We need an RTK quadcopter for mapping and inspection. The buyers are road authorities and power utilities, who buy by tender and keep an aircraft for years. They map embankments and look at bridges and pylons from close up, so position must be good to centimetres and heading must hold beside steel, where a compass can't be trusted. Their own technician must be able to swap a broken arm or leg with ordinary keys and no soldering. Batteries and electronics should be things anyone can buy. Count on 200 a year. It's a premium product, but price is scored too, so no extravagance.

Targets: 42 minutes of hover with the camera on board, drawing 1,060 W at 44.4 V. Buyers already have chargers for 22.2 V packs. Under 12 kg ready to fly, and inside a 1.5 m square pad with the propellers turning. One person packs it into a van and changes batteries without tools. It works outdoors in dust and showers, and each corner shows a light at dusk. The camera is fixed: 100 wide, 74 high, 42.5 mm deep, 0.36 kg with its 35 mm full-frame lens, which stands out 36.5 mm. It has four M3 holes in one side on 20 x 50 mm and one in the other. Allow for a lens 0.2 kg heavier. It must pan 140 degrees each way, stay level through 40 degrees of bank, and look from 25 degrees up to straight down. Pointing down on the ground, the lens stays 100 mm clear of the grass.

We machine metal, cut and fold sheet, weld, rout, print plastics and assemble. Regular suppliers do castings, extrusions, mouldings in plastic and rubber, composites, circuit boards, coatings and catalogue parts.

# The design

**Flight time sets the rotors**

I start from a mass budget of 9.4 kg. Each rotor then lifts 9.4 x 9.81 / 4 = 23 N. 1,060 W for 0.7 h is 742 Wh. Two packs of 22.2 V and 22 Ah hold 977 Wh, which leaves a quarter in reserve. In series they give the 44.4 V, and the buyers' chargers fit. Packs in parallel would let one bring the aircraft home, but each would have to be a 44.4 V pack. As drawn, one dead pack ends the flight.

The pad would take propellers of about 710 mm. They would save power, but torque at the same thrust grows with diameter. At 584 mm, even if all of a rotor's 265 W reached the shaft at about 3,400 rpm, torque would be 0.74 N m. At 710 mm it would be 0.90, all of the 0.9 that the 6210 motor gives continuously, and the arms would grow too. I start at 584. Rotors stand 694 mm apart across and 622 along, so neighbouring tips pass about 40 mm apart.

A quadcopter yaws weakly on rotor drag alone. Rolling each motor 4 degrees about its arm turns 1.6 N of thrust sideways, on a lever of 462 mm about the centre: another 0.74 N m per rotor, for a quarter of a percent of lift.

**Clear sky for the antennas**

Motors on top of the arms would push the antennas onto masts on the body. I hang the motors under their pods, so the tops are free. Two GNSS antennas on the front pods give a baseline of about 0.7 m for heading without the compass; the radio's antennas take the rear pods. The price is a propeller plane only about 290 mm above the ground.

Each pod is milled from 6061, because it also carries the speed controller's heat away. Lid and posts are turned acetal, which radio passes through. The motor's base holds two 688 bearings. Thrust enters the lower one through a collar on the shaft.

**Arms that fold but don't rattle**

Unplugging arms would leave connectors open to dirt in the field, so they fold, each about an upright pivot beside its tube. An over-centre latch needs adjusting as it wears. Instead, fork and knuckle each carry half of a 4 degree cone, and a threaded sleeve squeezes the halves together and takes up wear. Ten millimetres of travel on a 1.5 mm pitch frees it, nearly seven turns by hand. The front arms fold back first; the rear arms then come forward and stop 10 degrees short of their full 123.

I size the arm for 75 N at the rotor, 2.9 times hover at 10.7 kg. That is 20 N m at the front pivot. The 25 x 23 carbon arm tube starts 46 mm further out and sees at most 38 MPa, and the 20 x 16 root tube 75 x 0.356 = 27 N m, or 58 MPa, at its socket. Tripled at a set screw's hole, that is 174, under half of the 400 or so that wrapped carbon tube bears. The forks and knuckles are 7075, as their ears and threads are small.

**Body and legs**

Two routed plates of 2 mm phenolic laminate, 32 mm apart, hold the arm sockets between them. Laminate insulates under the open power board, which aluminium plate would not. A folded 5052 tray hangs below for the packs, which slide in from the rear. The shells carry little load. They are ASA, for sunlight, moulded with 2 mm walls and 0.6 degrees of draft. Printing suits the small covers, the battery rest and the leg tees in PA12, where 200 a year would not repay a tool.

Retracting legs would need two more drives. Looking down, the lens sees 27 degrees to each side, less than 100 mm at floor level, and the skids stand at 189, so in level flight fixed legs stay out of the map. A landing at three times weight on one skid is 315 N at 10.7 kg. It bends the 22 x 19 strut by 315 x 0.098 = 31 N m at its socket, 67 MPa. Shared by two feet, it puts 82 MPa in the 18 x 15 skid beside the tee.

**A camera that looks up as well as down**

Under the belly the camera would stare at the battery box when it looks up. I hang it under the nose, 118 mm ahead of centre, and the packs' centre, 50 mm behind, works against it. Three hollow-shaft motors drive the axes directly, with the leads through their middles. The heavier lens asks 0.2 x 9.81 x 0.0465 = 0.09 N m of the pitch motor, against 0.2 rated. The roll axis sits 9 mm toward the pitch motor, near the centre of what it carries. Yaw holds against no weight when level, and has the same 0.2; its load in a 40 degree bank has to be worked out.

The yaw arm reaches behind the camera and would twist as an open channel, so a bonded and screwed lid closes it into a box. I expect its first mode near 50 Hz, still to be tested. Six rubber balls isolate the whole, and two guards catch it if they tear.

**Wiring, assembly and repair**

Every arm carries two power wires, a signal lead and a coax inside its tubes, gripped at the knuckle and sheathed in braid across the hinge. Hover takes 1,060 / 44.4 = 24 A, 6 A for each arm's 15 A plug. Windows in the upper plate let fingers reach those plugs.

The lower plate is built up first with sockets, power board and tray. The arms are clamped on and plugged in while the frame is open, then come the upper plate, flight electronics, lower shell and legs. The gimbal is finished on the bench and hangs on four screws and one plug. For a broken arm, the technician lifts the upper shell, unplugs the leads, and frees the fork's two pinch screws and its set screw. A leg comes off with one thumb screw and one pinch screw.

**Check against the brief**

The model below still lacks the larger propellers with their motors and arms, the wider pitch travel, the earlier roll stop, the seals and lacquer, and the bought boards asked for here; all of them must be in before release.

- Hover of 42 minutes at 1,060 W: it holds at 9.4 kg only, and there if drives and rotors together reach 52 percent, as ideal rotors take 546 W. Adding up the pieces points nearer 10.5 kg. Power then grows by (10.5/9.4)^1.5 to about 1,250 W, and time falls to 36 minutes. Missed. The propellers must grow to the pad's 710 mm, for 1,250 x 584/710 = 1,030 W. At 1,060 W they carry 10.7 kg, so whatever stronger motors and longer arms add beyond 0.2 kg must come out elsewhere. With only 30 W to spare on an estimated mass, a weighed aircraft must prove it in hover.
- Under 12 kg: met, also at 10.5 and at the 10.7 that hover allows.
- 1.5 m pad: met, about 1,280 x 1,210 mm. With 710 mm propellers and 60 mm between their tips it becomes 2 x 710 + 60 = 1,480 mm each way, which still fits.
- Lens clearance: met, 129 mm with the given lens.
- Camera travel: met looking ahead, with 160 degrees of pan each way, 45 of roll, 30 up and 120 down. Missed when panned 90 degrees, where a 40 degree bank takes 65 up to look 25 up, and 130 down for the map: pitch must gain 35 up and 10 down. At 45 degrees of roll, with the camera halfway down, its rear corner passes the yaw cover by only about 1 mm, and at the 50 degree stop by about 0.1. Tolerances can use that up, so the roll pins must stop it sooner, to be checked on the first assembly. When it looks up, the front propellers cross the sides of the picture, and even when it looks level its top corners, the larger ones more of its top. Panned far back it sees the legs. The camera or the front rotors must move, unless the buyers, not yet asked, can use such pictures.
- Heavier lens: met, 0.09 against 0.2 N m.
- Folding and battery change without tools: met, by sleeves and thumb screws.
- Arm and leg swap without soldering: met in layout for a leg, and for an arm whose fuse is whole; the time is to be tested. Missed where a short in the arm has blown its fuse, which is soldered to the power board. The bought board must have fuses held by screws.
- Corner lights: met, one in each pod.
- Centimetre position, and heading beside steel: to be tested.
- Dust and showers: to be tested. Pods have gaskets. Bare belly vents would let spray in, and each root tube alone would leave 0.5 mm of gap in the shell. So the belly's vents and grille have the side vents' mesh, and each tube has a rubber ring, put on before the fork and squeezed by the shells. The power board and the gimbal's controller must be lacquered, with their contacts masked. The nose window is open, so silicone must fill the nose cup's 8 mm hole round the pilot camera's lead. Neither is in the model yet. Gaps of up to 0.9 mm remain round the cup's mouth, the leg plates, the landing light and the gimbal's posts and socket, and need seals.
- Batteries and electronics from the open market: missed in part, as the power and light boards are our own. Bought ones must replace them, the power board's with screwed arm fuses; their fit has to be worked out.
- Years of service: not shown; the life of bearings, hinges and dampers has to be worked out.
- Price: not costed, which must be done before release.

Other weak spots stay open. Losing one motor loses the aircraft. So does a dead pack. A parachute would weigh more than hover allows, so the manual must keep people and traffic clear of where it could fall. The buyers have yet to say whether they can; if not, mass must come out for a parachute. The motor rail has no fuse beyond the packs' own protection, since a blown one would also drop it. Each arm has its own fuse on the power board, as its wires could burn before the packs cut out; at 40 A against the arm's peak of 25, it blows only when that arm has failed anyway. Blade tips pass the body's rear corners by about 13 mm. The larger propellers, on rotors 770 mm apart and so 378 mm from those corners, leave 378 - 355 = 23 mm. A hard landing on a single foot needs a drop test.

design.py (build123d, millimetres) builds the pieces and their assembly, and ends with product, the parts list, where each made piece names the folder of its shop programs. Its other words: bodies: what moves as one, the first standing still; joins: how the copies of a body hold; joints: a tree, each at 0 in the pose drawn; stops: copies that meet at the end of a range; cables: drawn only; order: each copy with the way it comes from, and how far; show: about six seconds of the product at work; yearly: how many are made in a year; spec: the ratings, loads, sizes and flows of such a product; drives: what moves each axis; tools: tool points with their payload; balances: it walks, flies, swims or balances. Part 1 of 5:

FILE: design.py
import math
from functools import cache

from build123d import *


# Layout. Heights on the body count from the arm plane.
ARM_Z = 351
MOTOR_X, MOTOR_Y = 347, 311
SWEEP = 34.5  # of each arm from the cross axis
FRONT_DROOP = 1.5
MOTOR_ROLL = 4  # about the arm, so that thrust helps yaw
FRONT_BOSS, REAR_BOSS = 318, 292  # rotor axis to the face of the shell's boss
FRONT_HINGE, REAR_HINGE = 259, 187  # rotor axis to the hinge's split
FRONT_SOCKET, REAR_SOCKET = 374, 356  # rotor axis to the middle of the socket
CORNERS = [(1, -1), (-1, -1), (-1, 1), (1, 1)]
ROTOR_POSE = [-11.7, 6.7, 5, -12]

# Metric screws: pitch, tap drill, clearance hole, countersink
PITCH = {2: 0.4, 2.5: 0.45, 3: 0.5, 4: 0.7}
CORE = {2: 1.6, 2.5: 2.05, 3: 2.5, 4: 3.3}
CLEAR = {2: 2.4, 2.5: 2.9, 3: 3.4, 4: 4.5}
SINK = {2.5: 5.6, 3: 6.72, 4: 8.96}
RUN_OUT = 2  # drilled past a blind thread
LEAD_IN = 0.4
CLINCH_HOLE, INSERT_HOLE, TAPPING_HOLE = 4.2, 4, 2.3
BUSH_GRIP = 0.09  # nylon cable bushes, knurled nuts and grooved pins are this much larger than their holes
DOWEL_GRIP, DOWEL_PLAY, KEY_HOLE = 0.02, 0.05, 3.1  # the last takes a 3 mm screw or pin in a carbon tube
SEAT_PLAY, BOND_PLAY = 0.05, 0.2  # round a carbon tube, which is ground to h8: in a bored clamp, and in a bonded seat
LARGE_WASHER = (3.2, 9, 0.8)  # ISO 7093 M3

# Shells
WALL, DRAFT = 2, 0.6
LIP_Y, LIP_H, WELL_D, WELL_FLOOR = (-68, 57), 2, 7.2, 3
BODY_HALF, NOSE_HALF = 83, 37
NOSE_Y, SHOULDER_Y, BOX_Y = -145, -78, -38
TAIL_Y = 158
BOX_Z, CHIN_Z, EAVE_Z, ROOF_Z, CAP_Z = -108, -29, 46, 66, 83
ROOF_INSET, CHIN_BEVEL, EDGE_R = 24, 3, 4
CAP_BASE = [(35, -144), (51, -118), (51, 120)]
CAP_TOP = [(24, -114), (29, -102), (29, 90)]
CAP_PANEL, CAP_PANEL_DEPTH = [(22, -133), (15, -118)], 0.5  # sunk into the cap's front slope, seen from above
BOSS_FACE, BOSS_ROOT, BOSS_DEPTH = (45, 41), (64, 52), 54
BOSS_LIP_D, BOSS_LIP, BOSS_HOLE = 30, 2.5, 21
TUBE_RING, RING_SEAT = (19.5, 24, 1.5), (23.6, 0.7)  # the rubber ring round a root tube, and its rebate in the boss's lip: diameter and floor
SHOULDER_W, SHOULDER_BACK, SHOULDER_TOP = 54, 30, 43
RIB_W, RIB_OUT, COVE, BELLY_PAD = 11.5, 7.5, 6, 1.5
WINDOW_Z, WINDOW_OUT, WINDOW_IN = 6.5, (55, 50, 7), (46, 41, 5)
WINDOW_LAND = 0.6  # of the wall is left behind the bevel
BUTTON_Y, BUTTON_Z, BUTTON_D, BEZEL_D = 73, 10, 12, 19
SIDE_VENTS_Y, SIDE_VENT_Z, SIDE_VENT = (12, 24, 36, 48), 27, (22, 3)
BELLY_VENTS_X, BELLY_VENT_Y, BELLY_VENT = (-24, -12, 0, 12, 24), 105, (60, 3.5)
BELLY_STRIPS, BELLY_STRIP = [(-39, 80), (39, 80)], (10, 110, 0.4)
VENT_MESH = (30, 48, 0.3)
BELLY_MESH, GRILLE_MESH = (58, 68), (34, 34)
GRILLE_Y, GRILLE_D, BEACON_Y, BEACON_D, BEACON_OUT = 4, 40, 40, 22, 4.2
ROOF_SCREWS = [(x, y) for x in (-49, 49) for y in (-48, 48)]
CHIN_SCREWS = [(-60, -62), (60, -62)]
REST_X, REST_Y = 66, (-18, 118)
BELLY_SCREWS = [(x, y) for y in REST_Y for x in (-REST_X, REST_X)]
PORT, PORT_BODY, PORT_Z = (42, -68), (11, 8), -33  # the gimbal's socket under the chin
DOOR_HALF, DOOR_Z, DOOR_T = 77.5, (-98.5, -21), 2.5
DOOR_SCREWS, DOOR_BOSS_D, DOOR_BOSS, DOOR_POST, DOOR_SCREW_THREAD = [(-45, -13), (45, -13)], 8, 2.2, 10.7, 4
DOOR_HOOKS_X, DOOR_HOOK_W, DOOR_LIFT, DOOR_PLAY = (-40, 40), 24, 3, 0.3

# Frame
PLATE_T, DECK = 2, 16  # the plates' inner faces lie DECK above and below the arm plane
PLATE_INSET, PLATE_TAIL = 4, 154
SOCKET_L, SOCKET_W, SOCKET_RING, SOCKET_FLANGE, SOCKET_SLIT = 36, 32, 25, 9, 2.5
SOCKET_HOLES = [(x, y) for x in (-13, 13) for y in (-12.5, 12.5)]
SOCKET_PINCH_X, SOCKET_PINCH_Z, SOCKET_PINCH_SEAT, SOCKET_RECESS, SOCKET_THREAD = (-4, 4), 13, 6, 6.2, 8
PILLARS = [(x, y) for x in (-58, 58) for y in (-32, 34)]
TRAY_T, TRAY_R, TRAY_HALF, TRAY_Z = 1.52, 1.6, 79.3, -105.5
TRAY_Y, TRAY_FLANGE, TRAY_FLANGE_END = (-33, 130), 16, 92
TRAY_SCREW_X, TRAY_SCREWS_Y, PACK_GUARD = 69, (-20, 14, 50, 82), (13.5, 120)
TRAY_SCREWS = [(s * TRAY_SCREW_X, y) for s in (-1, 1) for y in TRAY_SCREWS_Y]
TRAY_WINDOWS, TRAY_WINDOW, TRAY_WINDOW_Z = (-3, 57), (48, 52), -62
TRAY_FLOOR_WINDOW, TRAY_FLOOR_WINDOW_Y, TRAY_WINDOW_R, TRAY_RAKE = (116, 44), 84, 8, 14
BEAM_T, BEAM_L, BEAM_W, BEACON_HOLE = 4.76, 151, 56, 10  # the landing light's plug, 5.8 x 4.5, passes this hole
FLOOR_Z = TRAY_Z + TRAY_T
PACK, PACK_Y, HANDLE, HANDLE_T, HANDLE_Z = (72, 168, 74), -33.8, (50, 20.3, 18), 3, 22
REST_T, RAILS_X, RAIL_W, RAIL_END, RAMP, FIN = 6.4, (-60, -18, 18, 60), 8, 150, (12, 3), (4, 8)
DUCT, DUCT_Z, DUCT_BEND, RISER_Y, RISER_HOLE = (2.2, 3.4), 6.8, 6, (-41.4, -36.4), 9  # for the landing light's lead: in the fin, then up inside the shell's rib
RISER_LAP = (12, 3)  # its tongue on the fin
REST_FRONT, FIN_TOP = REST_Y[0] - 7, REST_T + FIN[1]
DUCT_Y, BEACON_NECK = RISER_Y[0] + DUCT[1] / 2, TRAY_T + DUCT_Z - DUCT_BEND
PACK_X = (FIN[0] + PACK[0]) / 2 + 0.2  # the cells are stacked across the pack, and swell into the 3.6 mm of foam beside it
PACK_Z = FLOOR_Z + REST_T
PACK_PADS = [(s * PACK_X, PACK_Z + HANDLE_Z) for s in (-1, 1)]
INLETS = [(-25, 143.5), (25, 143.5)]
INLET_BODY, INLET_NOSE, INLET_SCREW, INLET_PINS = (32, 15), (29, 12, 3), 20, [(-8, 0), (8, 0)]
PORT_NOSE, PORT_SCREW, PORT_PINS, PORT_PLUG_L = (8.6, 5.6, 1.2), 9, [(x, y) for x in (-1.5, 1.5) for y in (-1.5, 1.5)], 8
BOARD, BOARD_R, BOARD_Y, BOARD_T, BOARD_POST = (96, 84), 3, 8, 1.6, 7
BOARD_HOLES = [(x, y) for x in (-43, 43) for y in (-37, 37)]
BATTERY_PADS = [(x, 34) for x in (-25, -9, 9, 25)]  # minus, the two ends of the series link, plus
ARM_OUTLETS = [(sx * 40, 4 + sy * 8) for sx, sy in CORNERS]  # midway between the pins
ARM_FUSE, ARM_FUSES = (12, 8, 5), [(0.7 * x, y) for x, y in ARM_OUTLETS]  # one behind each outlet
XT30_BODY, XT30_NOSE, XT30_PITCH, XT30_FACE, XT30_PLUG_L = (10.2, 5.2), (8.8, 3.8, 6), 5, 8, 13.5
PLUG_WINDOWS, PLUG_WINDOW = [(-57, 11), (57, 11)], (26, 34)
OUTLETS = {"gimbal": (34, -37), "radio": (8, -36), "autopilot": (-8, -36), "beacon": (-22, -36)}
AUTOPILOT_Y, RTK_Y, RADIO_Y, COMPASS_Y, UPPER_WAYS = 0, -80, 100, -70, (-48, 54)
CUP_BACK, CUP_SCREWS, PILOT_Y = -114, [(-8, -110), (8, -110)], -130
PILOT, AUTOPILOT, RTK, RADIO, COMPASS = (28, 22, 32), (45, 76, 14), (56, 36, 14), (52, 66, 16), (22, 22, 6)
COOLER, FAN = (50, 10), (40, 10)
FOAM_T, ROOF_FOAM_T, SIDE_FOAM_T, DOOR_FOAM_T, WALL_FOAM_T, FOAM_Y = 3, 8, 5, 4, 2, (8, 70)  # the foam round the packs is squeezed by a third

# Legs
LEG_Y, SPLAY, SKID_X, SKID_L = 33, 27, 189, 363
STRUT_D, SKID_D, FOOT_D, FOOT_L, FOOT_END = 22, 18, 28, 46, 6
SKID_Z, FOOT_BORE, FOOT_CREST = FOOT_D / 2, SKID_D - 0.5, 10
LEG_PLATE_T, LEG_PLATE_W, LEG_PLATE_X = 6, 47, (48, 88)
LEG_TOP_Z = ARM_Z + TRAY_Z - LEG_PLATE_T
LEG_TOP_X = SKID_X - (LEG_TOP_Z - SKID_Z) * math.tan(math.radians(SPLAY))
LEG_L = (LEG_TOP_Z - SKID_Z) / math.cos(math.radians(SPLAY))
LEG_SCREWS = [(x, y) for x in (53.5, 70) for y in (-18.5, 18.5)]
LEG_SOCKET_SCREWS = [(x, y) for x in (-4.5, 8.5) for y in (-6.5, 6.5)]
LEG_SOCKET_D, LEG_SOCKET_L, LEG_SEAT = 28, 37, 15
LEG_LUG, LEG_LUG_L, LEG_RIB, LEG_PINCH, LEG_KNOB = 19.5, 12, 17.5, (-15.5, -31), -28
LEG_SAW, LEG_THREAD, LEG_GROOVE = (-29, -25), 8.6, (1.587, 16, 0.5)
TEE_D, TEE_L, TEE_NECK_D, TEE_NECK, TEE_SEAT = 24, 36, 28, 38, 11
TEE_PINCH, TEE_LUG_W, TEE_LUG_H = (-17, 31), 13, 11
TEE_PLAY, TEE_SLIT = 0.1, 0.6  # half of the slit takes up the play and half squeezes; then the lugs meet, so that the bolt can't bend them further
TEE_SLIT_END = (19, 7)  # height and diameter of the round hole under the lug in which the slit ends
TEE_BOLTS = [(28, TEE_NECK_D), (0, TEE_D)]  # height and diameter where one crosses the strut, and one the skid
TEE_PAD, TEE_SUNK = 0.3, 0.7  # a nut's pad stands out of the wall, and a head lies under it
STRUT_L, SKID_TUBE_L, KNOB_HOLE = round(LEG_L - LEG_SEAT - TEE_SEAT, 1), SKID_L - 2 * FOOT_END, 4.1

# Arm hinge: x outward from the split, y toward the pivot
ROOT_D, ROOT_BORE, TUBE_D, TUBE_BORE = 20, 16, 25, 23
FORK_D, FORK_L, FORK_SEAT, FORK_BORE = 29, 44, -18, 15
PIVOT, PIVOT_D, EAR_R, EAR_GAP, FORK_WALL_X = (-9, 18), 5, 6.5, 18, -16
FOLD, HEEL_R, PIN_SHOULDER, HINGE_WASHER_T, EAR_ROOT_Y, FORK_KEY_X = 123, 8.6, 25, 1.5, 3, -31
CONE_X, CONE_END_D = (1.6, 13), 27.4  # half of the cone is the fork's and half the knuckle's
LUG_W, LUG_R, LUG_THREAD, SAW_D, SAW_W = 10, 3.3, 6.5, 40, 1
FORK_LUG_Z, FORK_LUG_END, FORK_PINCH_X, FORK_PINCH_Z = -18.5, -19, (-37, -25), -14.8
FORK_SAW = (-24, -26)  # the slit runs on past the tube's shoulder, so that the stiff clamp can close its play
LOCK_D, LOCK_PITCH, LOCK_X, LOCK_RELIEF, LOCK_RING = 27, 1.5, (17.5, 37), 3, (25, 1.5)
SPIGOT_D, SPIGOT_END, KNUCKLE_BORE, KNUCKLE_W, KNUCKLE_KEY_X, KNUCKLE_KEY, KEY_NOTCH = 22.8, 72, 18, 15.5, 39.5, (2, 4), 4
ROOT_BUSH_L, BRAID_CLEAR = 8, 14  # the braid ends this far short of the bush, and a fold draws it further away
LANE, POWER_LEAD, THIN_LEAD, BRAID_D = 3, 3.5, 2.5, 12.5  # four leads lie this far from the axis each way, the power pair toward the pivot
SLEEVE_D, SLEEVE_X, GRIP_D, GRIP_X, SLEEVE_THREAD_X = 36, (4.6, 40), 34, 31.5, 21  # it can go on 3 mm, which takes up 0.4 on the diameter
FLUTES, GRIP_FLUTES = (43.2, 10, 8.4, 9.5, 0), (36.4, 30, 3.6, 32, 6)  # pitch circle, count, diameter, end, first angle

# Pod: z from the arm's axis, x outward from the rotor's
POD_D, POD_Z, POD_FLOOR, POD_ROOM_D, POD_ROOM_FLAT = 71, (-14, 17), -11, 67, 26.5
NECK_W, NECK_X, NECK_BLEND = 30, -55, 8
CLAMP_D, CLAMP_X, TUBE_SEAT, POD_PASSAGE, POD_PIN_X = 28.4, -80, -42, 19, -66
POD_LUG_Z, POD_LUG_END, POD_PINCH_X, POD_PINCH_Z, POD_SAW = -20.5, -64, (-75.5, -68.5), -17, (-68, -31.5)
LID_T, LID_CIRCLE = 2.2, 60
GASKET_T, GASKET_GAP, LID_DISC, SEAL_GROOVE, O_RING = 0.5, 0.4, (52, 2), (21, 1.9), (18, 1.5)
SEAL_LEAD_IN, SEAL_LEAD_ANGLE = 0.9, 20  # the post's O-ring enters its seat on this cone
LID_Z = POD_Z[1] + GASKET_GAP
LENS, LENS_R, LENS_Z, LENS_SEAT, LENS_CROWN, LENS_WALL = (22, 27), 4, 1.8, 28.5, 36.4, 1.6
LIGHT_BOARD, LIGHT_R, LIGHT_T, LIGHT_LEAD = (22, 17), 2, 1.2, 6
ESC_Z, ESC_SCREW_Y, ESC_PAD_Y, ESC_LEDGE = -7, 27, 16, 22
POST_THREAD, POST_PITCH, POST_STUD = 20, 1, 8
POST_H, GNSS_D, GNSS_BORE, RADIO_D, RADIO_BORE, POST_ROOF = 60.5, 24, 15, 16, 12, 3

# Motor
MOTOR_D, MOTOR_CIRCLE, MOTOR_SPIGOT_D, WIRE_HOLE_X, WIRE_HOLE_D = 68, 32, 21, -25.5, 7  # the wire hole lies over the windings
BASE_TOP, BASE_RIM, STATOR_Z, BASE_END, BASE_BORE = -12.5, -18.5, (-31.5, -21.5), -34.5, 14
STATOR_D, STATOR_BORE, STATOR_SLOTS, POLES, END_TURNS = 62, 24, 24, 28, 2
RING_Z, RING_BORE, MAGNET_BORE = (-34, -19), 65.6, 62.8
BELL_Z, BELL_FLOOR, BELL_HUB_Z, BELL_HUB_D, BELL_ROOM_D, BELL_SPIGOT_Z = -41, -38.2, -35.5, 28, 62.6, -32.6
BELL_SLOTS, BELL_SLOT_Z, BELL_SLOT_W, BELL_SAW_D, BELL_SAW_AT, BELL_SLOT_TURN = 10, (-35.8, -37.5), 0.8, 12, 36.5, 6
SHAFT_D, SHAFT_SEAT_D, SHAFT_COLLAR_D, SHAFT_END, SHAFT_THREAD = 7.99, 9, 10.5, -44, 8.5  # the shaft slides into the inner rings; its end screw clamps them
SHAFT_GRIP = 0.02  # in the bell, with retaining compound
BEARING_688, BEARING_623 = (8, 16, 5), (3, 10, 4)
BEARING_GRIP, BEARING_SLIP, WAVE_WASHER = 0.012, 0.01, (12.8, 15.6, 0.2, 0.9)  # the lower seat is M7; the upper is H7, and its ring slides on a wave washer

# Propeller
PROP_CIRCLE, PROP_SCREW_ANGLE, HUB_Z, HUB_R, HUB_END_R, BLADE_Y = 22, 22, -49, 16.5, 11.5, 24
BLADE_T, BLADE_ROOT_R, BLADE_L, BLADE_FOLD, PROP_PITCH = 5.5, 11, 268, 92, 198
BUSH_D, BUSH_SEAT, PTFE_T, RUBBER_T, RUBBER_GAP = 8, 1.5, 0.5, 2, 1.5
BLADE_Z = HUB_Z - PTFE_T - BLADE_T / 2
BUSH_L = BLADE_T + 2 * PTFE_T + RUBBER_GAP
HUB_PLATE_Z, HUB_PLATE_T, HUB_PLATE_WAIST, HUB_CONE, HUB_CONE_R = HUB_Z - BUSH_L, 2.5, 14.5, 2, 8.5  # the hub screws pass beside the waist
POST_R, POST_X, HUB_SCREW_Z, PIVOT_SCREW_HOLE = 2.5, 9, -44.5, 4.2
AEROFOIL = [(0, 0), (0.06, 0.52), (0.18, 0.88), (0.35, 1), (0.55, 0.88), (0.78, 0.52), (1, 0)]  # shares of chord and thickness
BLADE_ROWS = [  # span, leading edge, chord, thickness, height, share of the full pitch angle
    (12, 10.8, 21.6, 5.3, 0, 0), (28, 12, 25, 4.8, -0.4, 0.25), (44, 16, 36, 4.2, -1.3, 0.72), (60, 19.5, 45, 3.8, -1.9, 0.95),
    (76, 21, 48, 3.6, -2.4, 1), (92, 21, 48, 3.4, -2.8, 1), (108, 20.2, 46.5, 3.2, -3.2, 1), (124, 19.2, 44, 3, -3.6, 1),
    (140, 18, 41, 2.9, -4, 1), (156, 16.7, 38, 2.7, -4.4, 1), (172, 15.3, 35, 2.5, -4.8, 1), (188, 13.9, 32, 2.3, -5.2, 1),
    (204, 12.4, 28.5, 2.1, -5.6, 1), (220, 10.8, 25, 1.9, -6, 1), (236, 9, 21, 1.7, -6.3, 1), (252, 6.5, 16, 1.5, -6, 1),
    (BLADE_L, 1, 6, 1.2, -3.6, 1)]

# Gimbal mount: heights from the arm plane, places from the yaw axis
GIMBAL_Y, GIMBAL_Z, YAW_POSE = -118, -175, 21
DAMPER_CIRCLE, DAMPERS, DAMPER_D, DAMPER_GAP, DAMPER_NECK, DAMPER_RIM = 96, 6, 18, 13, 9, 9.5
MOUNT_POST_L = 35
UPPER_DAMPER_Z = -DECK - PLATE_T - MOUNT_POST_L - PLATE_T
LOWER_DAMPER_Z = UPPER_DAMPER_Z - DAMPER_GAP - PLATE_T
MOUNT_POSTS = [(-34, -12), (34, -12), (-22, 38), (22, 38)]
GUARDS, GUARD_L, GUARD_HOLE, GUARD_WASHER = [(-40, 1), (40, 1)], 18, 12, (3.2, 15, 1)  # the lower plate sways 2.8 before it meets a guard
DRIVER_HOLE, LEAD_SLOT_Y, LEAD_SLOT = 7.5, 34.5, (32, 8)
DAMPER_WINDOW, DAMPER_WINDOW_AT = (12, 27), 40  # along the two front edges
CONTROL_BOX, CONTROL_Y, CONTROL_SCREWS = (35, 30, 20), -21, [(-21.5, -18), (21.5, -18)]
CONTROL_EAR, CONTROL_MOUTH = (8, 2.5), (26, 12)

# Gimbal: from the point where its axes cross, lens toward -y
GM, PITCH_GM = (40, 18.5, 35), (33, 24.5, 28)  # case, length and stator of the yaw and roll motors and of the pitch motor
GM_L, GM_BORE, GM_SQUARE, GM_WALL, GM_BASE, GM_END = GM[1], 6.5, 14, 2.5, 3.6, 3.8
GM_PILOT, GM_PILOT_L, GM_LEAD_Y, GM_LEAD_HOLE = 9, 2, 12, 4
GM_HOLES = [(x, y) for x in (-GM_SQUARE / 2, GM_SQUARE / 2) for y in (-GM_SQUARE / 2, GM_SQUARE / 2)]
YAW_FACE = LOWER_DAMPER_Z - GIMBAL_Z - GM_L
YAW_COVER_D, YAW_COVER_H, YAW_COVER_WALL, YAW_PAD = 43, 14, 1.2, 5.8
YAW_ARM_X, YAW_ARM_T, YAW_ARM_SLOPE, YAW_ARM_SKIN, YAW_LID_T, YAW_COVER_SCREW = (-12, 11), 12, 38, 1.6, 0.91, -13.3
YAW_PAD_Y, YAW_LUG_W, YAW_LUG_L, YAW_STOP_R = (-16, 23.5), 4, 5.5, 26.5
ROLL_X, ROLL_BAR_Y, ROLL_BAR_H = -9, (54, 62), 22  # the roll axis goes through the centre of the mass that it carries
ROLL_PAD_Y, ROLL_PAD_X, ROLL_PAD_Z = ROLL_BAR_Y[1] + GM_L, ROLL_X - 12, (-18, 30)
YAW_KNEES, YAW_FOOT = (28, 32), 5.6  # where the arm's lower and upper face begin to fall, and the wall that ends its channel
YAW_LID_SCREWS_Y, YAW_BOSS_R, YAW_SCREW_EDGE = (42, 54, 80), 2.3, 2.6  # in the upper and lower wall by turns
ROLL_STOP, ROLL_PIN, ROLL_PIN_Z = 50, (4, 30), 6.5
PITCH_STOPS, PITCH_PIN, PITCH_PIN_R, PITCH_RIM = (-35, 125), (3, 6), 18.4, 2.8
CAMERA, CAMERA_X, CAMERA_FRONT, CAMERA_LENS, LENS_L = (100, 42.5, 74), 6, -10, (3, 4), 36.5
CAMERA_LEFT, CAMERA_RIGHT, CAMERA_BACK = CAMERA_X - CAMERA[0] / 2, CAMERA_X + CAMERA[0] / 2, CAMERA_FRONT + CAMERA[1]
CAMERA_PLATE_T, CAMERA_SCREWS, CAMERA_PORT_X = 3, [(y, z) for y in (-4, 16) for z in (-25, 25)], CAMERA_LEFT + 7
PITCH_FACE = CAMERA_LEFT - CAMERA_PLATE_T
DRUM_D, DRUM_X, DRUM_END, CAP_WALL = 38, (-65.5, PITCH_FACE - 0.6), -80, 1.6
DRUM_BORE, DRUM_STEP_D, DRUM_FLOOR = 33.6, 35.4, PITCH_FACE - PITCH_GM[1] - GM_WALL  # the drum goes on inside its cap
PITCH_CAP_SCREWS, PITCH_CABLE_X, PITCH_CABLE_WALL, PITCH_DRIVER, PITCH_DRIVER_Y = [(22.5, -6.5), (22.5, 6.5)], -58, 10, (17, 18, 4), 40
PIVOT_BOSS_D, PIVOT_ARM_X, PIVOT_BEARING_X, PIVOT_CAP_END, PIVOT_CAP_SEAT = 19, (58.5, 67), 61, 75, 14
PIVOT_SEAT = BEARING_623[1] + 0.1  # the ring finds its place in it and is bonded there
YOKE_SCREWS = [(x, s * z) for x, z in ((PITCH_CABLE_X, 7), (sum(PIVOT_ARM_X) / 2, 4)) for s in (-1, 1)]
YOKE_PIN, YOKE_PINS = (2.5, 6), [(x, z) for x in (DRUM_X[0] + 2.7, sum(PIVOT_ARM_X) / 2) for z in (-8.3, 8.3)]

UP = (Align.CENTER, Align.CENTER, Align.MIN)
DOWN = (Align.CENTER, Align.CENTER, Align.MAX)


# ---------------------------------------------------------------- sketches and features


def sin(degrees):
    return math.sin(math.radians(degrees))


def cos(degrees):
    return math.cos(math.radians(degrees))


def ring(circle, count, start=0):
    """Evenly spaced places on a pitch circle."""
    return [(circle / 2 * cos(start + 360 * k / count), circle / 2 * sin(start + 360 * k / count)) for k in range(count)]


def both_sides(half):
    """A closed outline from its +x half."""
    return [*half, *[(-p[0], *p[1:]) for p in reversed(half)]]


def octagon(width, height, corner):
    x, y = width / 2, height / 2
    return both_sides([(x - corner, -y), (x, corner - y), (x, y - corner), (x - corner, y)])


def outline(points, plane=Plane.XY, radius=0, inset=0):
    """A polygon, drawn in by inset. A third number at a point is that corner's radius."""
    with BuildSketch(plane) as sketch:
        Polygon(*[p[:2] for p in points], align=None)
        if inset:
            offset(amount=-inset, kind=Kind.INTERSECTION)
        if radius:
            fillet(sketch.vertices(), radius)
        for p in points:
            if len(p) > 2:
                fillet(sketch.vertices().sort_by_distance((*p[:2], 0))[0], p[2])
    return sketch.sketch


def panel(plane, width, height, radius, spots=((0, 0),)):
    """Rounded rectangles on a plane."""
    with BuildSketch(plane) as sketch:
        with Locations(*spots):
            RectangleRounded(width, height, radius)
    return sketch.sketch


def slots(plane, spots, length, width, turn=0):
    with BuildSketch(plane) as sketch:
        with Locations(*spots):
            SlotOverall(length, width, rotation=turn)
    return sketch.sketch


def level(z):
    return Plane.XY.offset(z)


def under(z):
    """A face that looks down; its places are (x, -y)."""
    return Plane((0, 0, z), (1, 0, 0), (0, 0, -1))


def flipped(spots):
    return [(x, -y) for x, y in spots]


def front(y):
    """A face that looks toward -y; its places are (x, z)."""
    return Plane.XZ.offset(-y)


def back(y):
    """A face that looks toward +y; its places are (x, -z)."""
    return Plane((0, y, 0), (1, 0, 0), (0, 1, 0))


def side(x):
    """A face that looks toward +x; its places are (y, z)."""
    return Plane.YZ.offset(x)


def far_side(x):
    """A face that looks toward -x; its places are (y, -z)."""
    return Plane((x, 0, 0), (0, 1, 0), (-1, 0, 0))


def turned(profile, axis=Axis.Z, mode=Mode.ADD):
    """Revolves (radius, length) points about z or x."""
    section = outline(profile, Plane.XZ) if axis == Axis.Z else outline([(p[1], p[0], *p[2:]) for p in profile])
    revolve(section, axis, mode=mode)


def studs(face, spots, diameter, height):
    with Locations(face), Locations(*spots):
        Cylinder(diameter / 2, height, align=UP)


def holes(face, spots, diameter, depth):
    with Locations(face), Locations(*spots):
        Cylinder(diameter / 2, depth, align=DOWN, mode=Mode.SUBTRACT)


def tapped(face, spots, size, depth):
    """Blind threads, with the tap drill's run-out."""
    holes(face, spots, size, depth)
    holes(face, spots, CORE[size], depth + RUN_OUT)


def countersunk(face, spots, size, depth):
    holes(face, spots, CLEAR[size], depth)
    with Locations(face), Locations(*spots):
        Cone(CLEAR[size] / 2, SINK[size] / 2, (SINK[size] - CLEAR[size]) / 2, align=DOWN, mode=Mode.SUBTRACT)


def lead_in(face, spots, diameter):
    with Locations(face), Locations(*spots):
        Cone(diameter / 2, diameter / 2 + LEAD_IN, LEAD_IN, align=DOWN, mode=Mode.SUBTRACT)


def block(x, y, z, mode=Mode.ADD):
    """A box between two values on each axis."""
    with Locations((min(x), min(y), min(z))):
        Box(abs(x[1] - x[0]), abs(y[1] - y[0]), abs(z[1] - z[0]), align=Align.MIN, mode=mode)


def saw_cut(start, end):
    """The slit that a slitting saw leaves in the plane y = 0, its centre going from start to end (x, z)."""
    with BuildSketch(Plane.XZ) as sketch:
        SlotCenterPoint(((start[0] + end[0]) / 2, (start[1] + end[1]) / 2), end, SAW_D)
    return sketch.sketch


def inside_corners(sketch):
    """The corners of a sketch's outline that point inward."""
    face = sketch.faces()[0]
    around = lambda v: sum(face.is_inside((v.X + 0.1 * x, v.Y + 0.1 * y, 0)) for x, y in ring(2, 24, 4))
    return [v for v in face.outer_wire().vertices() if around(v) > 13]


# ---------------------------------------------------------------- places


class Arm:
    """Where the pieces of one arm lie. hand is 1 where the pivot is on the left, looking outward; that rotor turns clockwise."""

    def __init__(self, index):
        sx, sy = CORNERS[index]
        self.index, self.front, self.hand = index, sy < 0, -sx * sy
        boss, hinge, socket = (FRONT_BOSS, FRONT_HINGE, FRONT_SOCKET) if self.front else (REAR_BOSS, REAR_HINGE, REAR_SOCKET)
        heading = Pos(sx * MOTOR_X, sy * MOTOR_Y) * Rot(Z=math.degrees(math.atan2(sy * sin(SWEEP), sx * cos(SWEEP))))
        self.boss_plan, self.socket_plan = heading * Pos(-boss, 0), heading * Pos(-socket, 0)
        self.axis_plan = self.socket_plan * Rot(Y=FRONT_DROOP * self.front)
        self.lip_plan = self.axis_plan * Pos(socket - boss, 0)
        self.socket, self.axis = BODY * self.socket_plan, BODY * self.axis_plan
        self.hinge = self.axis * Pos(socket - hinge, 0)
        self.pod = self.axis * Pos(socket, 0) * Rot(X=-MOTOR_ROLL * self.hand)
        self.rotor = self.pod * Rot(Z=ROTOR_POSE[index])
        self.pivots = [self.rotor * Pos(0, s * BLADE_Y) * Rot(Z=s * (90 + BLADE_FOLD)) for s in (1, -1)]


def point(place, x=0, y=0, z=0):
    return [round(v, 3) for v in (place * Pos(x, y, z)).position]


def way(place, x=0, y=0, z=0):
    return [round(v, 6) for v in (place * Pos(x, y, z)).position - place.position]


BODY = Pos(0, 0, ARM_Z)
ARMS = [Arm(k) for k in range(4)]
LEGS = [Pos(0, LEG_Y) * Rot(Z=turn) for turn in (0, 180)]
STRUT = Pos(LEG_TOP_X, 0, LEG_TOP_Z) * Rot(Y=-SPLAY)
TEE = STRUT * Pos(0, 0, -LEG_L)
TEES = [leg * TEE * Rot(Z=turn) for leg, turn in zip(LEGS, (0, 180))]
DOOR = Pos(0, TAIL_Y) * Rot(X=-DRAFT)
MOUNT = BODY * Pos(0, GIMBAL_Y)
GIMBAL = MOUNT * Pos(0, 0, GIMBAL_Z) * Rot(Z=YAW_POSE)
PLAN = both_sides([(NOSE_HALF, NOSE_Y), (BODY_HALF, SHOULDER_Y), (BODY_HALF, TAIL_Y)])
SOCKET_SCREWS = [tuple(point(a.socket_plan, x, y)[:2]) for a in ARMS for x, y in SOCKET_HOLES]
BOARD_SCREWS = [(x, y + BOARD_Y) for x, y in BOARD_HOLES]
MOUNT_SCREWS = [(x, y + GIMBAL_Y) for x, y in MOUNT_POSTS]
INLET_SCREWS = [(x + s * INLET_SCREW, y) for x, y in INLETS for s in (-1, 1)]
PORT_SCREWS = [(PORT[0] + s * PORT_SCREW, PORT[1]) for s in (-1, 1)]
DAMPER_SPOTS = ring(DAMPER_CIRCLE, DAMPERS, 30)
PROP_SCREWS = [*ring(PROP_CIRCLE, 2, -PROP_SCREW_ANGLE), *ring(PROP_CIRCLE, 2, PROP_SCREW_ANGLE)]
ROLL_HOLES = [(ROLL_X + x, z) for x, z in GM_HOLES]
# The gimbal's end stops: a screw head meets the yaw arm's lug, two pins meet that arm's flanks, and one meets the ends of the drum's rim
YAW_STOP = 180 - math.degrees(math.asin((YAW_LUG_W + 5.5) / 2 / YAW_STOP_R))
ROLL_PINS = [(ROLL_X + s * (reach + ROLL_PIN[0] / 2 + ROLL_PIN_Z * sin(ROLL_STOP)) / cos(ROLL_STOP), ROLL_PIN_Z)
             for s, reach in ((-1, ROLL_X - ROLL_PAD_X), (1, YAW_ARM_X[1] + YAW_LID_T - ROLL_X))]
PITCH_PIN_AT = ring(2 * PITCH_PIN_R, 1, -sum(PITCH_STOPS) / 2)
PITCH_RIM_END = PITCH_PIN_R * cos((PITCH_STOPS[1] - PITCH_STOPS[0]) / 2) - PITCH_PIN[0] / 2


# ---------------------------------------------------------------- shells


def lean(z):
    """How far the draft draws a wall in at this height from the seam."""
    return abs(z) * math.tan(math.radians(DRAFT))


def storeys(plan, rows, radius, inset):
    """Sections of a drafted body: each row is a height and how far the plan is drawn in there."""
    return [outline(plan, level(z), radius - inset / 2, inset + more + lean(z)) for z, more in rows]


def arm_boss(half, inset):
    """The upper (1) or lower (-1) half of the tapered stub that an arm leaves by."""
    sections = []
    for x, (width, height) in ((-BOSS_DEPTH, BOSS_ROOT), (-inset, BOSS_FACE)):
        y, z = width / 2 - inset, height / 2 - inset
        sections.append(Pos(x, 0) * Rot(Y=-half * DRAFT) * outline(both_sides([(y + lean(1), -half), (y - lean(z), half * z, 2.5 - inset / 2)]), Plane.YZ))
    with BuildPart() as boss:
        loft(sections, ruled=True)
    return boss.part


def boss_outline(arm, half, diameter, out):
    """A U round the root tube, open toward the seam."""
    face = Plane(arm.boss_plan * Rot(Y=-half * DRAFT) * Plane.YZ.location)
    return slots(face.offset(out), [(0, arm.lip_plan.position.Z - 2 * half)], diameter + 4, diameter, 90)


def boss_opening(arm, half, diameter, start, end):
    with BuildPart() as body:
        extrude(boss_outline(arm, half, diameter, start), end - start)
    return body.part


@cache
def hull(half, inset):
    """The faceted body above (1) or below (-1) the seam, drawn in by inset."""
    with BuildPart() as body:
        if half > 0:
            loft(storeys(PLAN, [(0, 0), (EAVE_Z - inset / 2, 0), (ROOF_Z - inset, ROOF_INSET - 0.7 - inset / 2)], EDGE_R, inset), ruled=True)
            loft([outline(both_sides(side_line), level(z - inset / 2), EDGE_R - inset / 2, inset) for side_line, z in ((CAP_BASE, EAVE_Z - 1.5), (CAP_TOP, CAP_Z - inset / 2))], ruled=True)
            shoulder = [(x * SHOULDER_BACK, y * SHOULDER_W / 2) for x, y in ((-2, -1), (-1, -1), (-1, 1), (-2, 1))]
            for arm in ARMS[2:]:
                loft([section.moved(arm.boss_plan) for section in storeys(shoulder, [(0, 0), (SHOULDER_TOP - inset, 0)], EDGE_R, inset)], ruled=True)
        else:
            loft(storeys(PLAN, [(0, 0), (CHIN_Z + CHIN_BEVEL + inset / 2, 0), (CHIN_Z + inset, CHIN_BEVEL)], EDGE_R, inset), ruled=True)
            rows = [(CHIN_Z + 2 * CHIN_BEVEL, 0), (BOX_Z + inset, 0)]
            loft(storeys(both_sides([(BODY_HALF, BOX_Y), (BODY_HALF, TAIL_Y)]), rows, EDGE_R, inset), ruled=True)
            loft(storeys(both_sides([(RIB_W / 2, BOX_Y - RIB_OUT), (RIB_W / 2, BOX_Y + 12)]), rows, 2, inset), ruled=True)
            cove = [(CHIN_Z + 3, BOX_Y - COVE - 3, BODY_HALF - EDGE_R - 1), (CHIN_Z - COVE - 3, BOX_Y + 3, BODY_HALF - EDGE_R - 1.5)]
            loft([outline(both_sides([(x - inset, y + 1.4 * inset), (x - inset, BOX_Y + 20)]), level(z)) for z, y, x in cove], ruled=True)
        for arm in ARMS:
            add(arm_boss(half, inset).moved(arm.boss_plan))
            if inset < WALL / 2:
                add(boss_opening(arm, half, BOSS_LIP_D - 2 * inset, -1, BOSS_LIP - inset))
        split(bisect_by=Plane.XY, keep=Keep.TOP if half > 0 else Keep.BOTTOM)
    return body.part


def nose_window(half):
    """The bevelled opening for the pilot camera, a little wider at the seam. The bevel ends in a drafted land."""
    sections, bevel = [], WALL - WINDOW_LAND
    for share, depth in ((-0.3, -0.3 * bevel), (1, bevel), (1.02, 1.4 * WALL)):
        width, height, corner = (outer + (inner - outer) * share for outer, inner in zip(WINDOW_OUT, WINDOW_IN))
        x, z = width / 2, WINDOW_Z + half * height / 2
        sections.append(outline(both_sides([(x + 0.3, -half), (x - 0.3, z - half * corner, 1.5), (x - corner, z, 1.5)]), front(NOSE_Y + depth)))
    with BuildPart() as window:
        loft(sections, ruled=True)
    return window.part


def skin(half):
    """One shell with the openings that the seam runs through."""
    with BuildPart() as shell:
        add(hull(half, 0))
        openings = [boss_opening(arm, half, *cut, 2 * BOSS_LIP) for arm in ARMS for cut in ((BOSS_HOLE, -2 * WALL), RING_SEAT)]
        add([hull(half, WALL), nose_window(half), *openings], mode=Mode.SUBTRACT)
    return shell.part


def drafted_posts(face, spots, diameter, height, mode=Mode.ADD):
    """Cones that grow from this diameter at the face toward their root."""
    with Locations(face), Locations(*spots):
        Cone(diameter / 2, diameter / 2 + lean(height), height, align=UP, mode=mode)


def cap_panel(margin=0, depth=CAP_PANEL_DEPTH):
    """The shallow field on the cap's front slope; its walls stand along the pull."""
    low, high = Vector(0, CAP_BASE[0][1], EAVE_Z - 1.5), Vector(0, CAP_TOP[0][1], CAP_Z)
    slope = Plane(low, (1, 0, 0), Vector(1, 0, 0).cross(high - low))
    with BuildPart() as field:
        extrude(outline(both_sides(CAP_PANEL), level(EAVE_Z), 2, -margin), CAP_Z - EAVE_Z)
        split(bisect_by=slope.offset(-depth), keep=Keep.TOP)
    return field.part


def make_upper_shell():
    seat, inner = DECK + PLATE_T, BODY_HALF - WALL
    with BuildPart() as shell:
        add(skin(1))
        add(cap_panel(), mode=Mode.SUBTRACT)
        drafted_posts(level(seat), ROOF_SCREWS, WELL_D + 3.2, ROOF_Z - seat - 1)  # screw wells
        drafted_posts(level(seat + WELL_FLOOR), ROOF_SCREWS, WELL_D, CAP_Z - seat, Mode.SUBTRACT)
        holes(level(seat + WELL_FLOOR), ROOF_SCREWS, CLEAR[3], WELL_FLOOR)
        for s in (-1, 1):
            block((s * (inner - 1), s * (inner + 1)), (LIP_Y[0] - 0.5, LIP_Y[1] + 0.5), (0, LIP_H + 0.2), Mode.SUBTRACT)  # rebate
            extrude(slots(side(s * BODY_HALF), [(y, SIDE_VENT_Z) for y in SIDE_VENTS_Y], *SIDE_VENT, 90), 2 * WALL, both=True, mode=Mode.SUBTRACT)
        studs(side(BODY_HALF - 1), [(BUTTON_Y, BUTTON_Z)], BEZEL_D, 2)
        holes(side(BODY_HALF + 1), [(BUTTON_Y, BUTTON_Z)], BUTTON_D + 0.3, 2 * WALL)
    return shell.part


def make_lower_shell():
    inner, floor, tail = BODY_HALF - WALL, BOX_Z + WALL, Plane(DOOR * back(0).location)
    with BuildPart() as shell:
        add(skin(-1))
        for s in (-1, 1):
            block((s * inner, s * (inner + 0.85)), LIP_Y, (0, LIP_H))  # lip
            block(*leg_notch(s), Mode.SUBTRACT)
        drafted_posts(under(-DECK - PLATE_T), flipped(CHIN_SCREWS), 7.4, -DECK - PLATE_T - CHIN_Z - 1)
        holes(level(-DECK), CHIN_SCREWS, CLEAR[3], 15)
        holes(level(-DECK), MOUNT_SCREWS, 7.2, 15)
        extrude(panel(level(-DECK), PORT_BODY[0] + 1.6, PORT_BODY[1] + 1.6, 2, [PORT]), -15, mode=Mode.SUBTRACT)
        studs(level(floor), BELLY_SCREWS, 9, TRAY_Z - floor)
        extrude(panel(level(BOX_Z), 22, 30, 3, BELLY_SCREWS), -BELLY_PAD)  # pads with a sunk screw
        extrude(slots(level(BOX_Z), BELLY_SCREWS, 20, 10, 90), -BELLY_PAD, mode=Mode.SUBTRACT)
        holes(level(TRAY_Z), BELLY_SCREWS, CLEAR[3], 5)
        extrude(slots(level(floor), [(x, BELLY_VENT_Y) for x in BELLY_VENTS_X], *BELLY_VENT, 90), -WALL, mode=Mode.SUBTRACT)
        extrude(panel(level(BOX_Z), *BELLY_STRIP[:2], 2, BELLY_STRIPS), BELLY_STRIP[2], mode=Mode.SUBTRACT)
        studs(under(BOX_Z), [(0, -GRILLE_Y)], GRILLE_D, BELLY_PAD)
        holes(under(BOX_Z - BELLY_PAD), [(0, -GRILLE_Y)], GRILLE_D - 4, BELLY_PAD)
        studs(under(BOX_Z), [(0, -GRILLE_Y)], 6, BELLY_PAD)
        holes(level(floor), [(x, y + GRILLE_Y) for x, y in [*ring(14, 6), *ring(26, 12)]], 3, WALL)
        holes(level(floor), [(0, BEACON_Y)], BEACON_D + 1, WALL)
        extrude(panel(tail.offset(1), 2 * DOOR_HALF, DOOR_Z[1] - DOOR_Z[0], 2, [(0, -sum(DOOR_Z) / 2)]), -WALL - 3, mode=Mode.SUBTRACT)
        studs(tail.offset(-1), flipped(DOOR_SCREWS), DOOR_BOSS_D, DOOR_BOSS + 1)
        holes(tail.offset(DOOR_BOSS), flipped(DOOR_SCREWS), INSERT_HOLE, DOOR_BOSS + WALL + 1)
    return shell.part


def leg_notch(s):
    return (s * (LEG_PLATE_X[0] - 0.4), s * LEG_PLATE_X[1]), (LEG_Y - LEG_PLATE_W / 2 - 0.4, LEG_Y + LEG_PLATE_W / 2 + 0.4), (BOX_Z - 1, TRAY_Z + 0.4)


def make_battery_door():
    """y outward from the tail wall. It drops onto the sill with two hooks; its screws stay in their posts when undone."""
    low, high = DOOR_Z
    half, depth = DOOR_HALF + 0.5, 2 * WALL + DOOR_PLAY
    rim, rim_at = high - low - DOOR_LIFT - 2 * DOOR_PLAY, [(0, (low + high - DOOR_LIFT) / 2)]
    posts, tip = [(x, z - DOOR_LIFT / 2) for x, z in DOOR_SCREWS], low - DOOR_LIFT + 0.5
    hook = [(-depth, low + 1), (-depth, tip), (1 - depth, tip), (WALL - depth, tip + 1), (WALL - depth, low + 1)]
    with BuildPart() as door:
        extrude(outline(both_sides([(half, BOX_Z), (half, high - 2), (half - 20, high + 17)]), front(0), 4), -DOOR_T)
        extrude(panel(front(0), 2 * DOOR_HALF - 3, rim, 6, rim_at), depth)
        extrude(panel(front(0), 2 * DOOR_HALF - 3 - 2 * WALL, rim - 2 * WALL, 4, rim_at), depth, mode=Mode.SUBTRACT)
        for x in DOOR_HOOKS_X:
            extrude(outline(hook, side(x)), DOOR_HOOK_W / 2, both=True)
        extrude(slots(front(0), posts, DOOR_BOSS_D + DOOR_LIFT + 4.6, DOOR_BOSS_D + 4.6, 90), -DOOR_POST)
        extrude(slots(front(0), posts, DOOR_BOSS_D + DOOR_LIFT + 0.6, DOOR_BOSS_D + 0.6, 90), 4 - DOOR_POST, mode=Mode.SUBTRACT)
        holes(back(DOOR_POST), flipped(DOOR_SCREWS), INSERT_HOLE, DOOR_POST)
    return door.part


def make_nose_cup():
    width, height, corner = WINDOW_IN
    mouth = NOSE_Y + WALL + 0.7
    with BuildPart() as cup:
        face = front(mouth).shift_origin((0, mouth, WINDOW_Z))
        extrude(outline(octagon(width + 4, height + 4, corner + 1), face), mouth - CUP_BACK)
        extrude(outline(octagon(width, height, corner), face), mouth - CUP_BACK + WALL, mode=Mode.SUBTRACT)
        for s in (-1, 1):
            studs(side(s * (width + PILOT[0] + 2) / 4 - (width - PILOT[0] + 2) / 4), [(PILOT_Y, WINDOW_Z)], 8, (width - PILOT[0] + 2) / 2)
        holes(side(width), [(PILOT_Y, WINDOW_Z)], CLEAR[2], 2 * width)
        block((-12, 12), (CUP_BACK - 1, CUP_BACK + 8), (-DECK, -DECK + 10))  # foot
        holes(under(-DECK), flipped(CUP_SCREWS), TAPPING_HOLE, 10)
        holes(back(CUP_BACK), [(0, -WINDOW_Z)], 8, WALL)
    return cup.part


# ---------------------------------------------------------------- frame


def make_lower_plate():
    with BuildPart() as plate:
        extrude(outline(both_sides([(NOSE_HALF, NOSE_Y), (BODY_HALF, SHOULDER_Y), (BODY_HALF, PLATE_TAIL + PLATE_INSET)]), Plane.XY, 5, PLATE_INSET), PLATE_T)
        top = level(PLATE_T)
        holes(top, [*SOCKET_SCREWS, *PILLARS, *TRAY_SCREWS, *MOUNT_SCREWS, *CUP_SCREWS], CLEAR[3], PLATE_T)
        holes(top, [*CHIN_SCREWS, *BOARD_SCREWS], CLINCH_HOLE, PLATE_T)
        holes(top, [*INLET_SCREWS, *PORT_SCREWS], CLEAR[2.5], PLATE_T)
        holes(top, [(0, sum(RISER_Y) / 2)], RISER_HOLE, PLATE_T)
        extrude(panel(top, PORT_BODY[0] + 0.6, PORT_BODY[1] + 0.6, 1.5, [PORT]), -PLATE_T, mode=Mode.SUBTRACT)
        extrude(panel(top, INLET_BODY[0] + 0.6, INLET_BODY[1] + 0.6, 2, INLETS), -PLATE_T, mode=Mode.SUBTRACT)
        extrude(panel(top, 60, 56, 8, [(0, BOARD_Y)]), -PLATE_T, mode=Mode.SUBTRACT)
        extrude(panel(top, 36, 56, 8, [(0, 96)]), -PLATE_T, mode=Mode.SUBTRACT)
    return plate.part


def make_upper_plate():
    edge = BODY_HALF - PLATE_INSET
    half = [(20, -109), (44, -127), (edge, SHOULDER_Y + 1), (edge, BUTTON_Y - 22), (56, BUTTON_Y - 15), (56, BUTTON_Y + 13), (edge, BUTTON_Y + 28), (56, 142)]
    with BuildPart() as plate:
        extrude(outline(both_sides(half), Plane.XY, 4), PLATE_T)
        top = level(PLATE_T)
        holes(top, [*SOCKET_SCREWS, *PILLARS], CLEAR[3], PLATE_T)
        holes(top, ROOF_SCREWS, CLINCH_HOLE, PLATE_T)
        extrude(panel(top, *PLUG_WINDOW, 6, PLUG_WINDOWS), -PLATE_T, mode=Mode.SUBTRACT)  # fingers reach the arms' plugs here
        extrude(panel(top, 56, 12, 5, [(0, y) for y in UPPER_WAYS]), -PLATE_T, mode=Mode.SUBTRACT)  # cable ways
    return plate.part


def arm_socket(droop):
    """A slit clamp for the root tube, between the frame plates."""
    with BuildPart() as socket:
        Box(SOCKET_L, SOCKET_W, 2 * DECK)
        for s in (-1, 1):
            block((-SOCKET_L, SOCKET_L), (s * SOCKET_RING / 2, s * SOCKET_W), (SOCKET_FLANGE - DECK, DECK - SOCKET_FLANGE), Mode.SUBTRACT)
        mouth = Plane(Rot(Y=90 + droop))
        holes(mouth.offset(SOCKET_L), [(0, 0)], ROOT_D + SEAT_PLAY, 2 * SOCKET_L)
        block((-SOCKET_L, SOCKET_L), (-SOCKET_SLIT / 2, SOCKET_SLIT / 2), (0, DECK), Mode.SUBTRACT)
        for face in (level(DECK), under(-DECK)):
            tapped(face, SOCKET_HOLES, 3, 5)
        holes(under(-DECK), [(0, 0)], 3, DECK)
        pinch = [(x, SOCKET_PINCH_Z) for x in SOCKET_PINCH_X]
        extrude(panel(level(DECK), 19, SOCKET_W / 2, 2.5, [(0, -SOCKET_PINCH_SEAT - SOCKET_W / 4)]), -SOCKET_RECESS, mode=Mode.SUBTRACT)
        holes(front(-SOCKET_PINCH_SEAT), pinch, CLEAR[3], SOCKET_PINCH_SEAT)
        tapped(front(0), pinch, 3, SOCKET_THREAD)
    return socket.part


def make_front_socket():
    return arm_socket(FRONT_DROOP)


def make_rear_socket():
    return arm_socket(0)

def make_battery_tray():
    top, lip, bend = -DECK - PLATE_T, TRAY_HALF - TRAY_FLANGE, TRAY_R + TRAY_T
    outer = [(TRAY_HALF, TRAY_Z, bend), (TRAY_HALF, top, bend), (lip, top)]
    inner = [(lip, top - TRAY_T), (TRAY_HALF - TRAY_T, top - TRAY_T, TRAY_R), (TRAY_HALF - TRAY_T, FLOOR_Z, TRAY_R)]
    with BuildPart() as tray:
        extrude(outline(both_sides(outer + inner), front(TRAY_Y[1])), TRAY_Y[1] - TRAY_Y[0])
        rake = [(TRAY_Y[1], TRAY_Z + TRAY_RAKE), (TRAY_FLANGE_END, top - TRAY_RAKE), (TRAY_FLANGE_END, top + 1), (TRAY_Y[1] + 1, top + 1)]
        extrude(outline(rake, Plane.YZ), TRAY_HALF + 1, both=True, mode=Mode.SUBTRACT)
        extrude(panel(Plane.YZ, *TRAY_WINDOW, TRAY_WINDOW_R, [(y, TRAY_WINDOW_Z) for y in TRAY_WINDOWS]), TRAY_HALF + 1, both=True, mode=Mode.SUBTRACT)
        extrude(panel(level(FLOOR_Z), *TRAY_FLOOR_WINDOW, TRAY_WINDOW_R, [(0, TRAY_FLOOR_WINDOW_Y)]), -TRAY_T, mode=Mode.SUBTRACT)
        holes(level(top), TRAY_SCREWS, CLINCH_HOLE, TRAY_T)
        holes(level(FLOOR_Z), BELLY_SCREWS, CLEAR[3], TRAY_T)
        holes(level(FLOOR_Z), [(s * x, y + LEG_Y) for x, y in LEG_SCREWS for s in (-1, 1)], CLEAR[4], TRAY_T)
        holes(level(FLOOR_Z), [(0, BEACON_Y)], BEACON_HOLE, TRAY_T)
    return tray.part


def make_leg_beam():
    with BuildPart() as beam:
        extrude(panel(Plane.XY, BEAM_L, BEAM_W, 4), BEAM_T)
        holes(level(BEAM_T), [(0, BEACON_Y - LEG_Y)], BEACON_HOLE, BEAM_T)
        holes(level(BEAM_T), [(s * x, y) for x, y in LEG_SCREWS for s in (-1, 1)], 4, BEAM_T)
    return beam.part


def riser_lap():
    """The stepped line on which the riser meets the fin, from below."""
    length, depth = RISER_LAP
    return [(REST_FRONT, 0), (REST_FRONT, FIN_TOP - depth), (REST_FRONT + length, FIN_TOP - depth), (REST_FRONT + length, FIN_TOP)]


def lead_groove():
    """For the landing light's lead: under the fin, and up the front of the riser."""
    half, face = DUCT[1] / 2, RISER_Y[0] - 1
    groove = [(face, -1), (BEACON_Y + half, -1), (BEACON_Y + half, DUCT_Z + half, DUCT_BEND), (DUCT_Y + half, DUCT_Z + half, DUCT_BEND - half), (DUCT_Y + half, -FLOOR_Z), (face, -FLOOR_Z)]
    extrude(outline(groove, Plane.YZ), DUCT[0] / 2, both=True, mode=Mode.SUBTRACT)


def make_lead_riser():
    """It stands in the shell's rib, ahead of the packs, and ends in its hole in the lower plate."""
    (face, rear), top = RISER_Y, 1 - DECK - FLOOR_Z
    with BuildPart() as riser:
        extrude(outline([(face, 0, 3), *riser_lap(), (rear, FIN_TOP, 8), (rear, top, 1), (face, top, 1)], Plane.YZ), FIN[0] / 2, both=True)
        lead_groove()
    return riser.part


def make_battery_rest():
    """Four rails that run on over the leg beam, and a fin between the packs."""
    fin_w, fin_end = FIN[0], TRAY_Y[1] - FIN[0] / 2
    fin = [(fin_end, 0), (fin_end, FIN_TOP), *reversed(riser_lap())]
    rail = [(REST_FRONT, 0), (RAIL_END, 0), (RAIL_END, REST_T - RAMP[1]), (RAIL_END - RAMP[0], REST_T), (REST_FRONT, REST_T)]
    with BuildPart() as rest:
        extrude(panel(Plane.XY, BEAM_L - 2, 14, 3, [(0, y) for y in REST_Y]), REST_T - 0.5)
        for x in RAILS_X:
            extrude(outline(rail, side(x)), RAIL_W / 2, both=True)
        extrude(outline(fin, Plane.YZ), fin_w / 2, both=True)
        studs(Plane.XY, [(0, fin_end)], fin_w, FIN_TOP)
        lead_groove()
        block((-BEAM_L, BEAM_L), (LEG_Y - BEAM_W / 2 - 0.5, LEG_Y + BEAM_W / 2 + 0.5), (0, BEAM_T + 0.35), Mode.SUBTRACT)
        holes(level(REST_T), BELLY_SCREWS, INSERT_HOLE, REST_T)
    return rest.part


def make_pack_guard():
    """Under a flange of the tray, it stands proud of the nuts and screw ends, so that a pack that bounces meets a flat face."""
    with BuildPart() as guard:
        extrude(panel(Plane.XY, *PACK_GUARD, 3, [(0, (TRAY_SCREWS_Y[0] + TRAY_SCREWS_Y[-1]) / 2)]), PLATE_T)
        holes(level(PLATE_T), [(0, y) for y in TRAY_SCREWS_Y], 7, PLATE_T)
    return guard.part


# ---------------------------------------------------------------- legs


def make_leg_plate():
    with BuildPart() as plate:
        extrude(panel(Plane.XY, LEG_PLATE_X[1] - LEG_PLATE_X[0] + 2, LEG_PLATE_W, 4, [(sum(LEG_PLATE_X) / 2 + 1, 0)]), LEG_PLATE_T)
        holes(level(LEG_PLATE_T), LEG_SCREWS, CLEAR[4], LEG_PLATE_T)
        countersunk(level(LEG_PLATE_T), [(LEG_TOP_X + x, y) for x, y in LEG_SOCKET_SCREWS], 4, LEG_PLATE_T)
    return plate.part
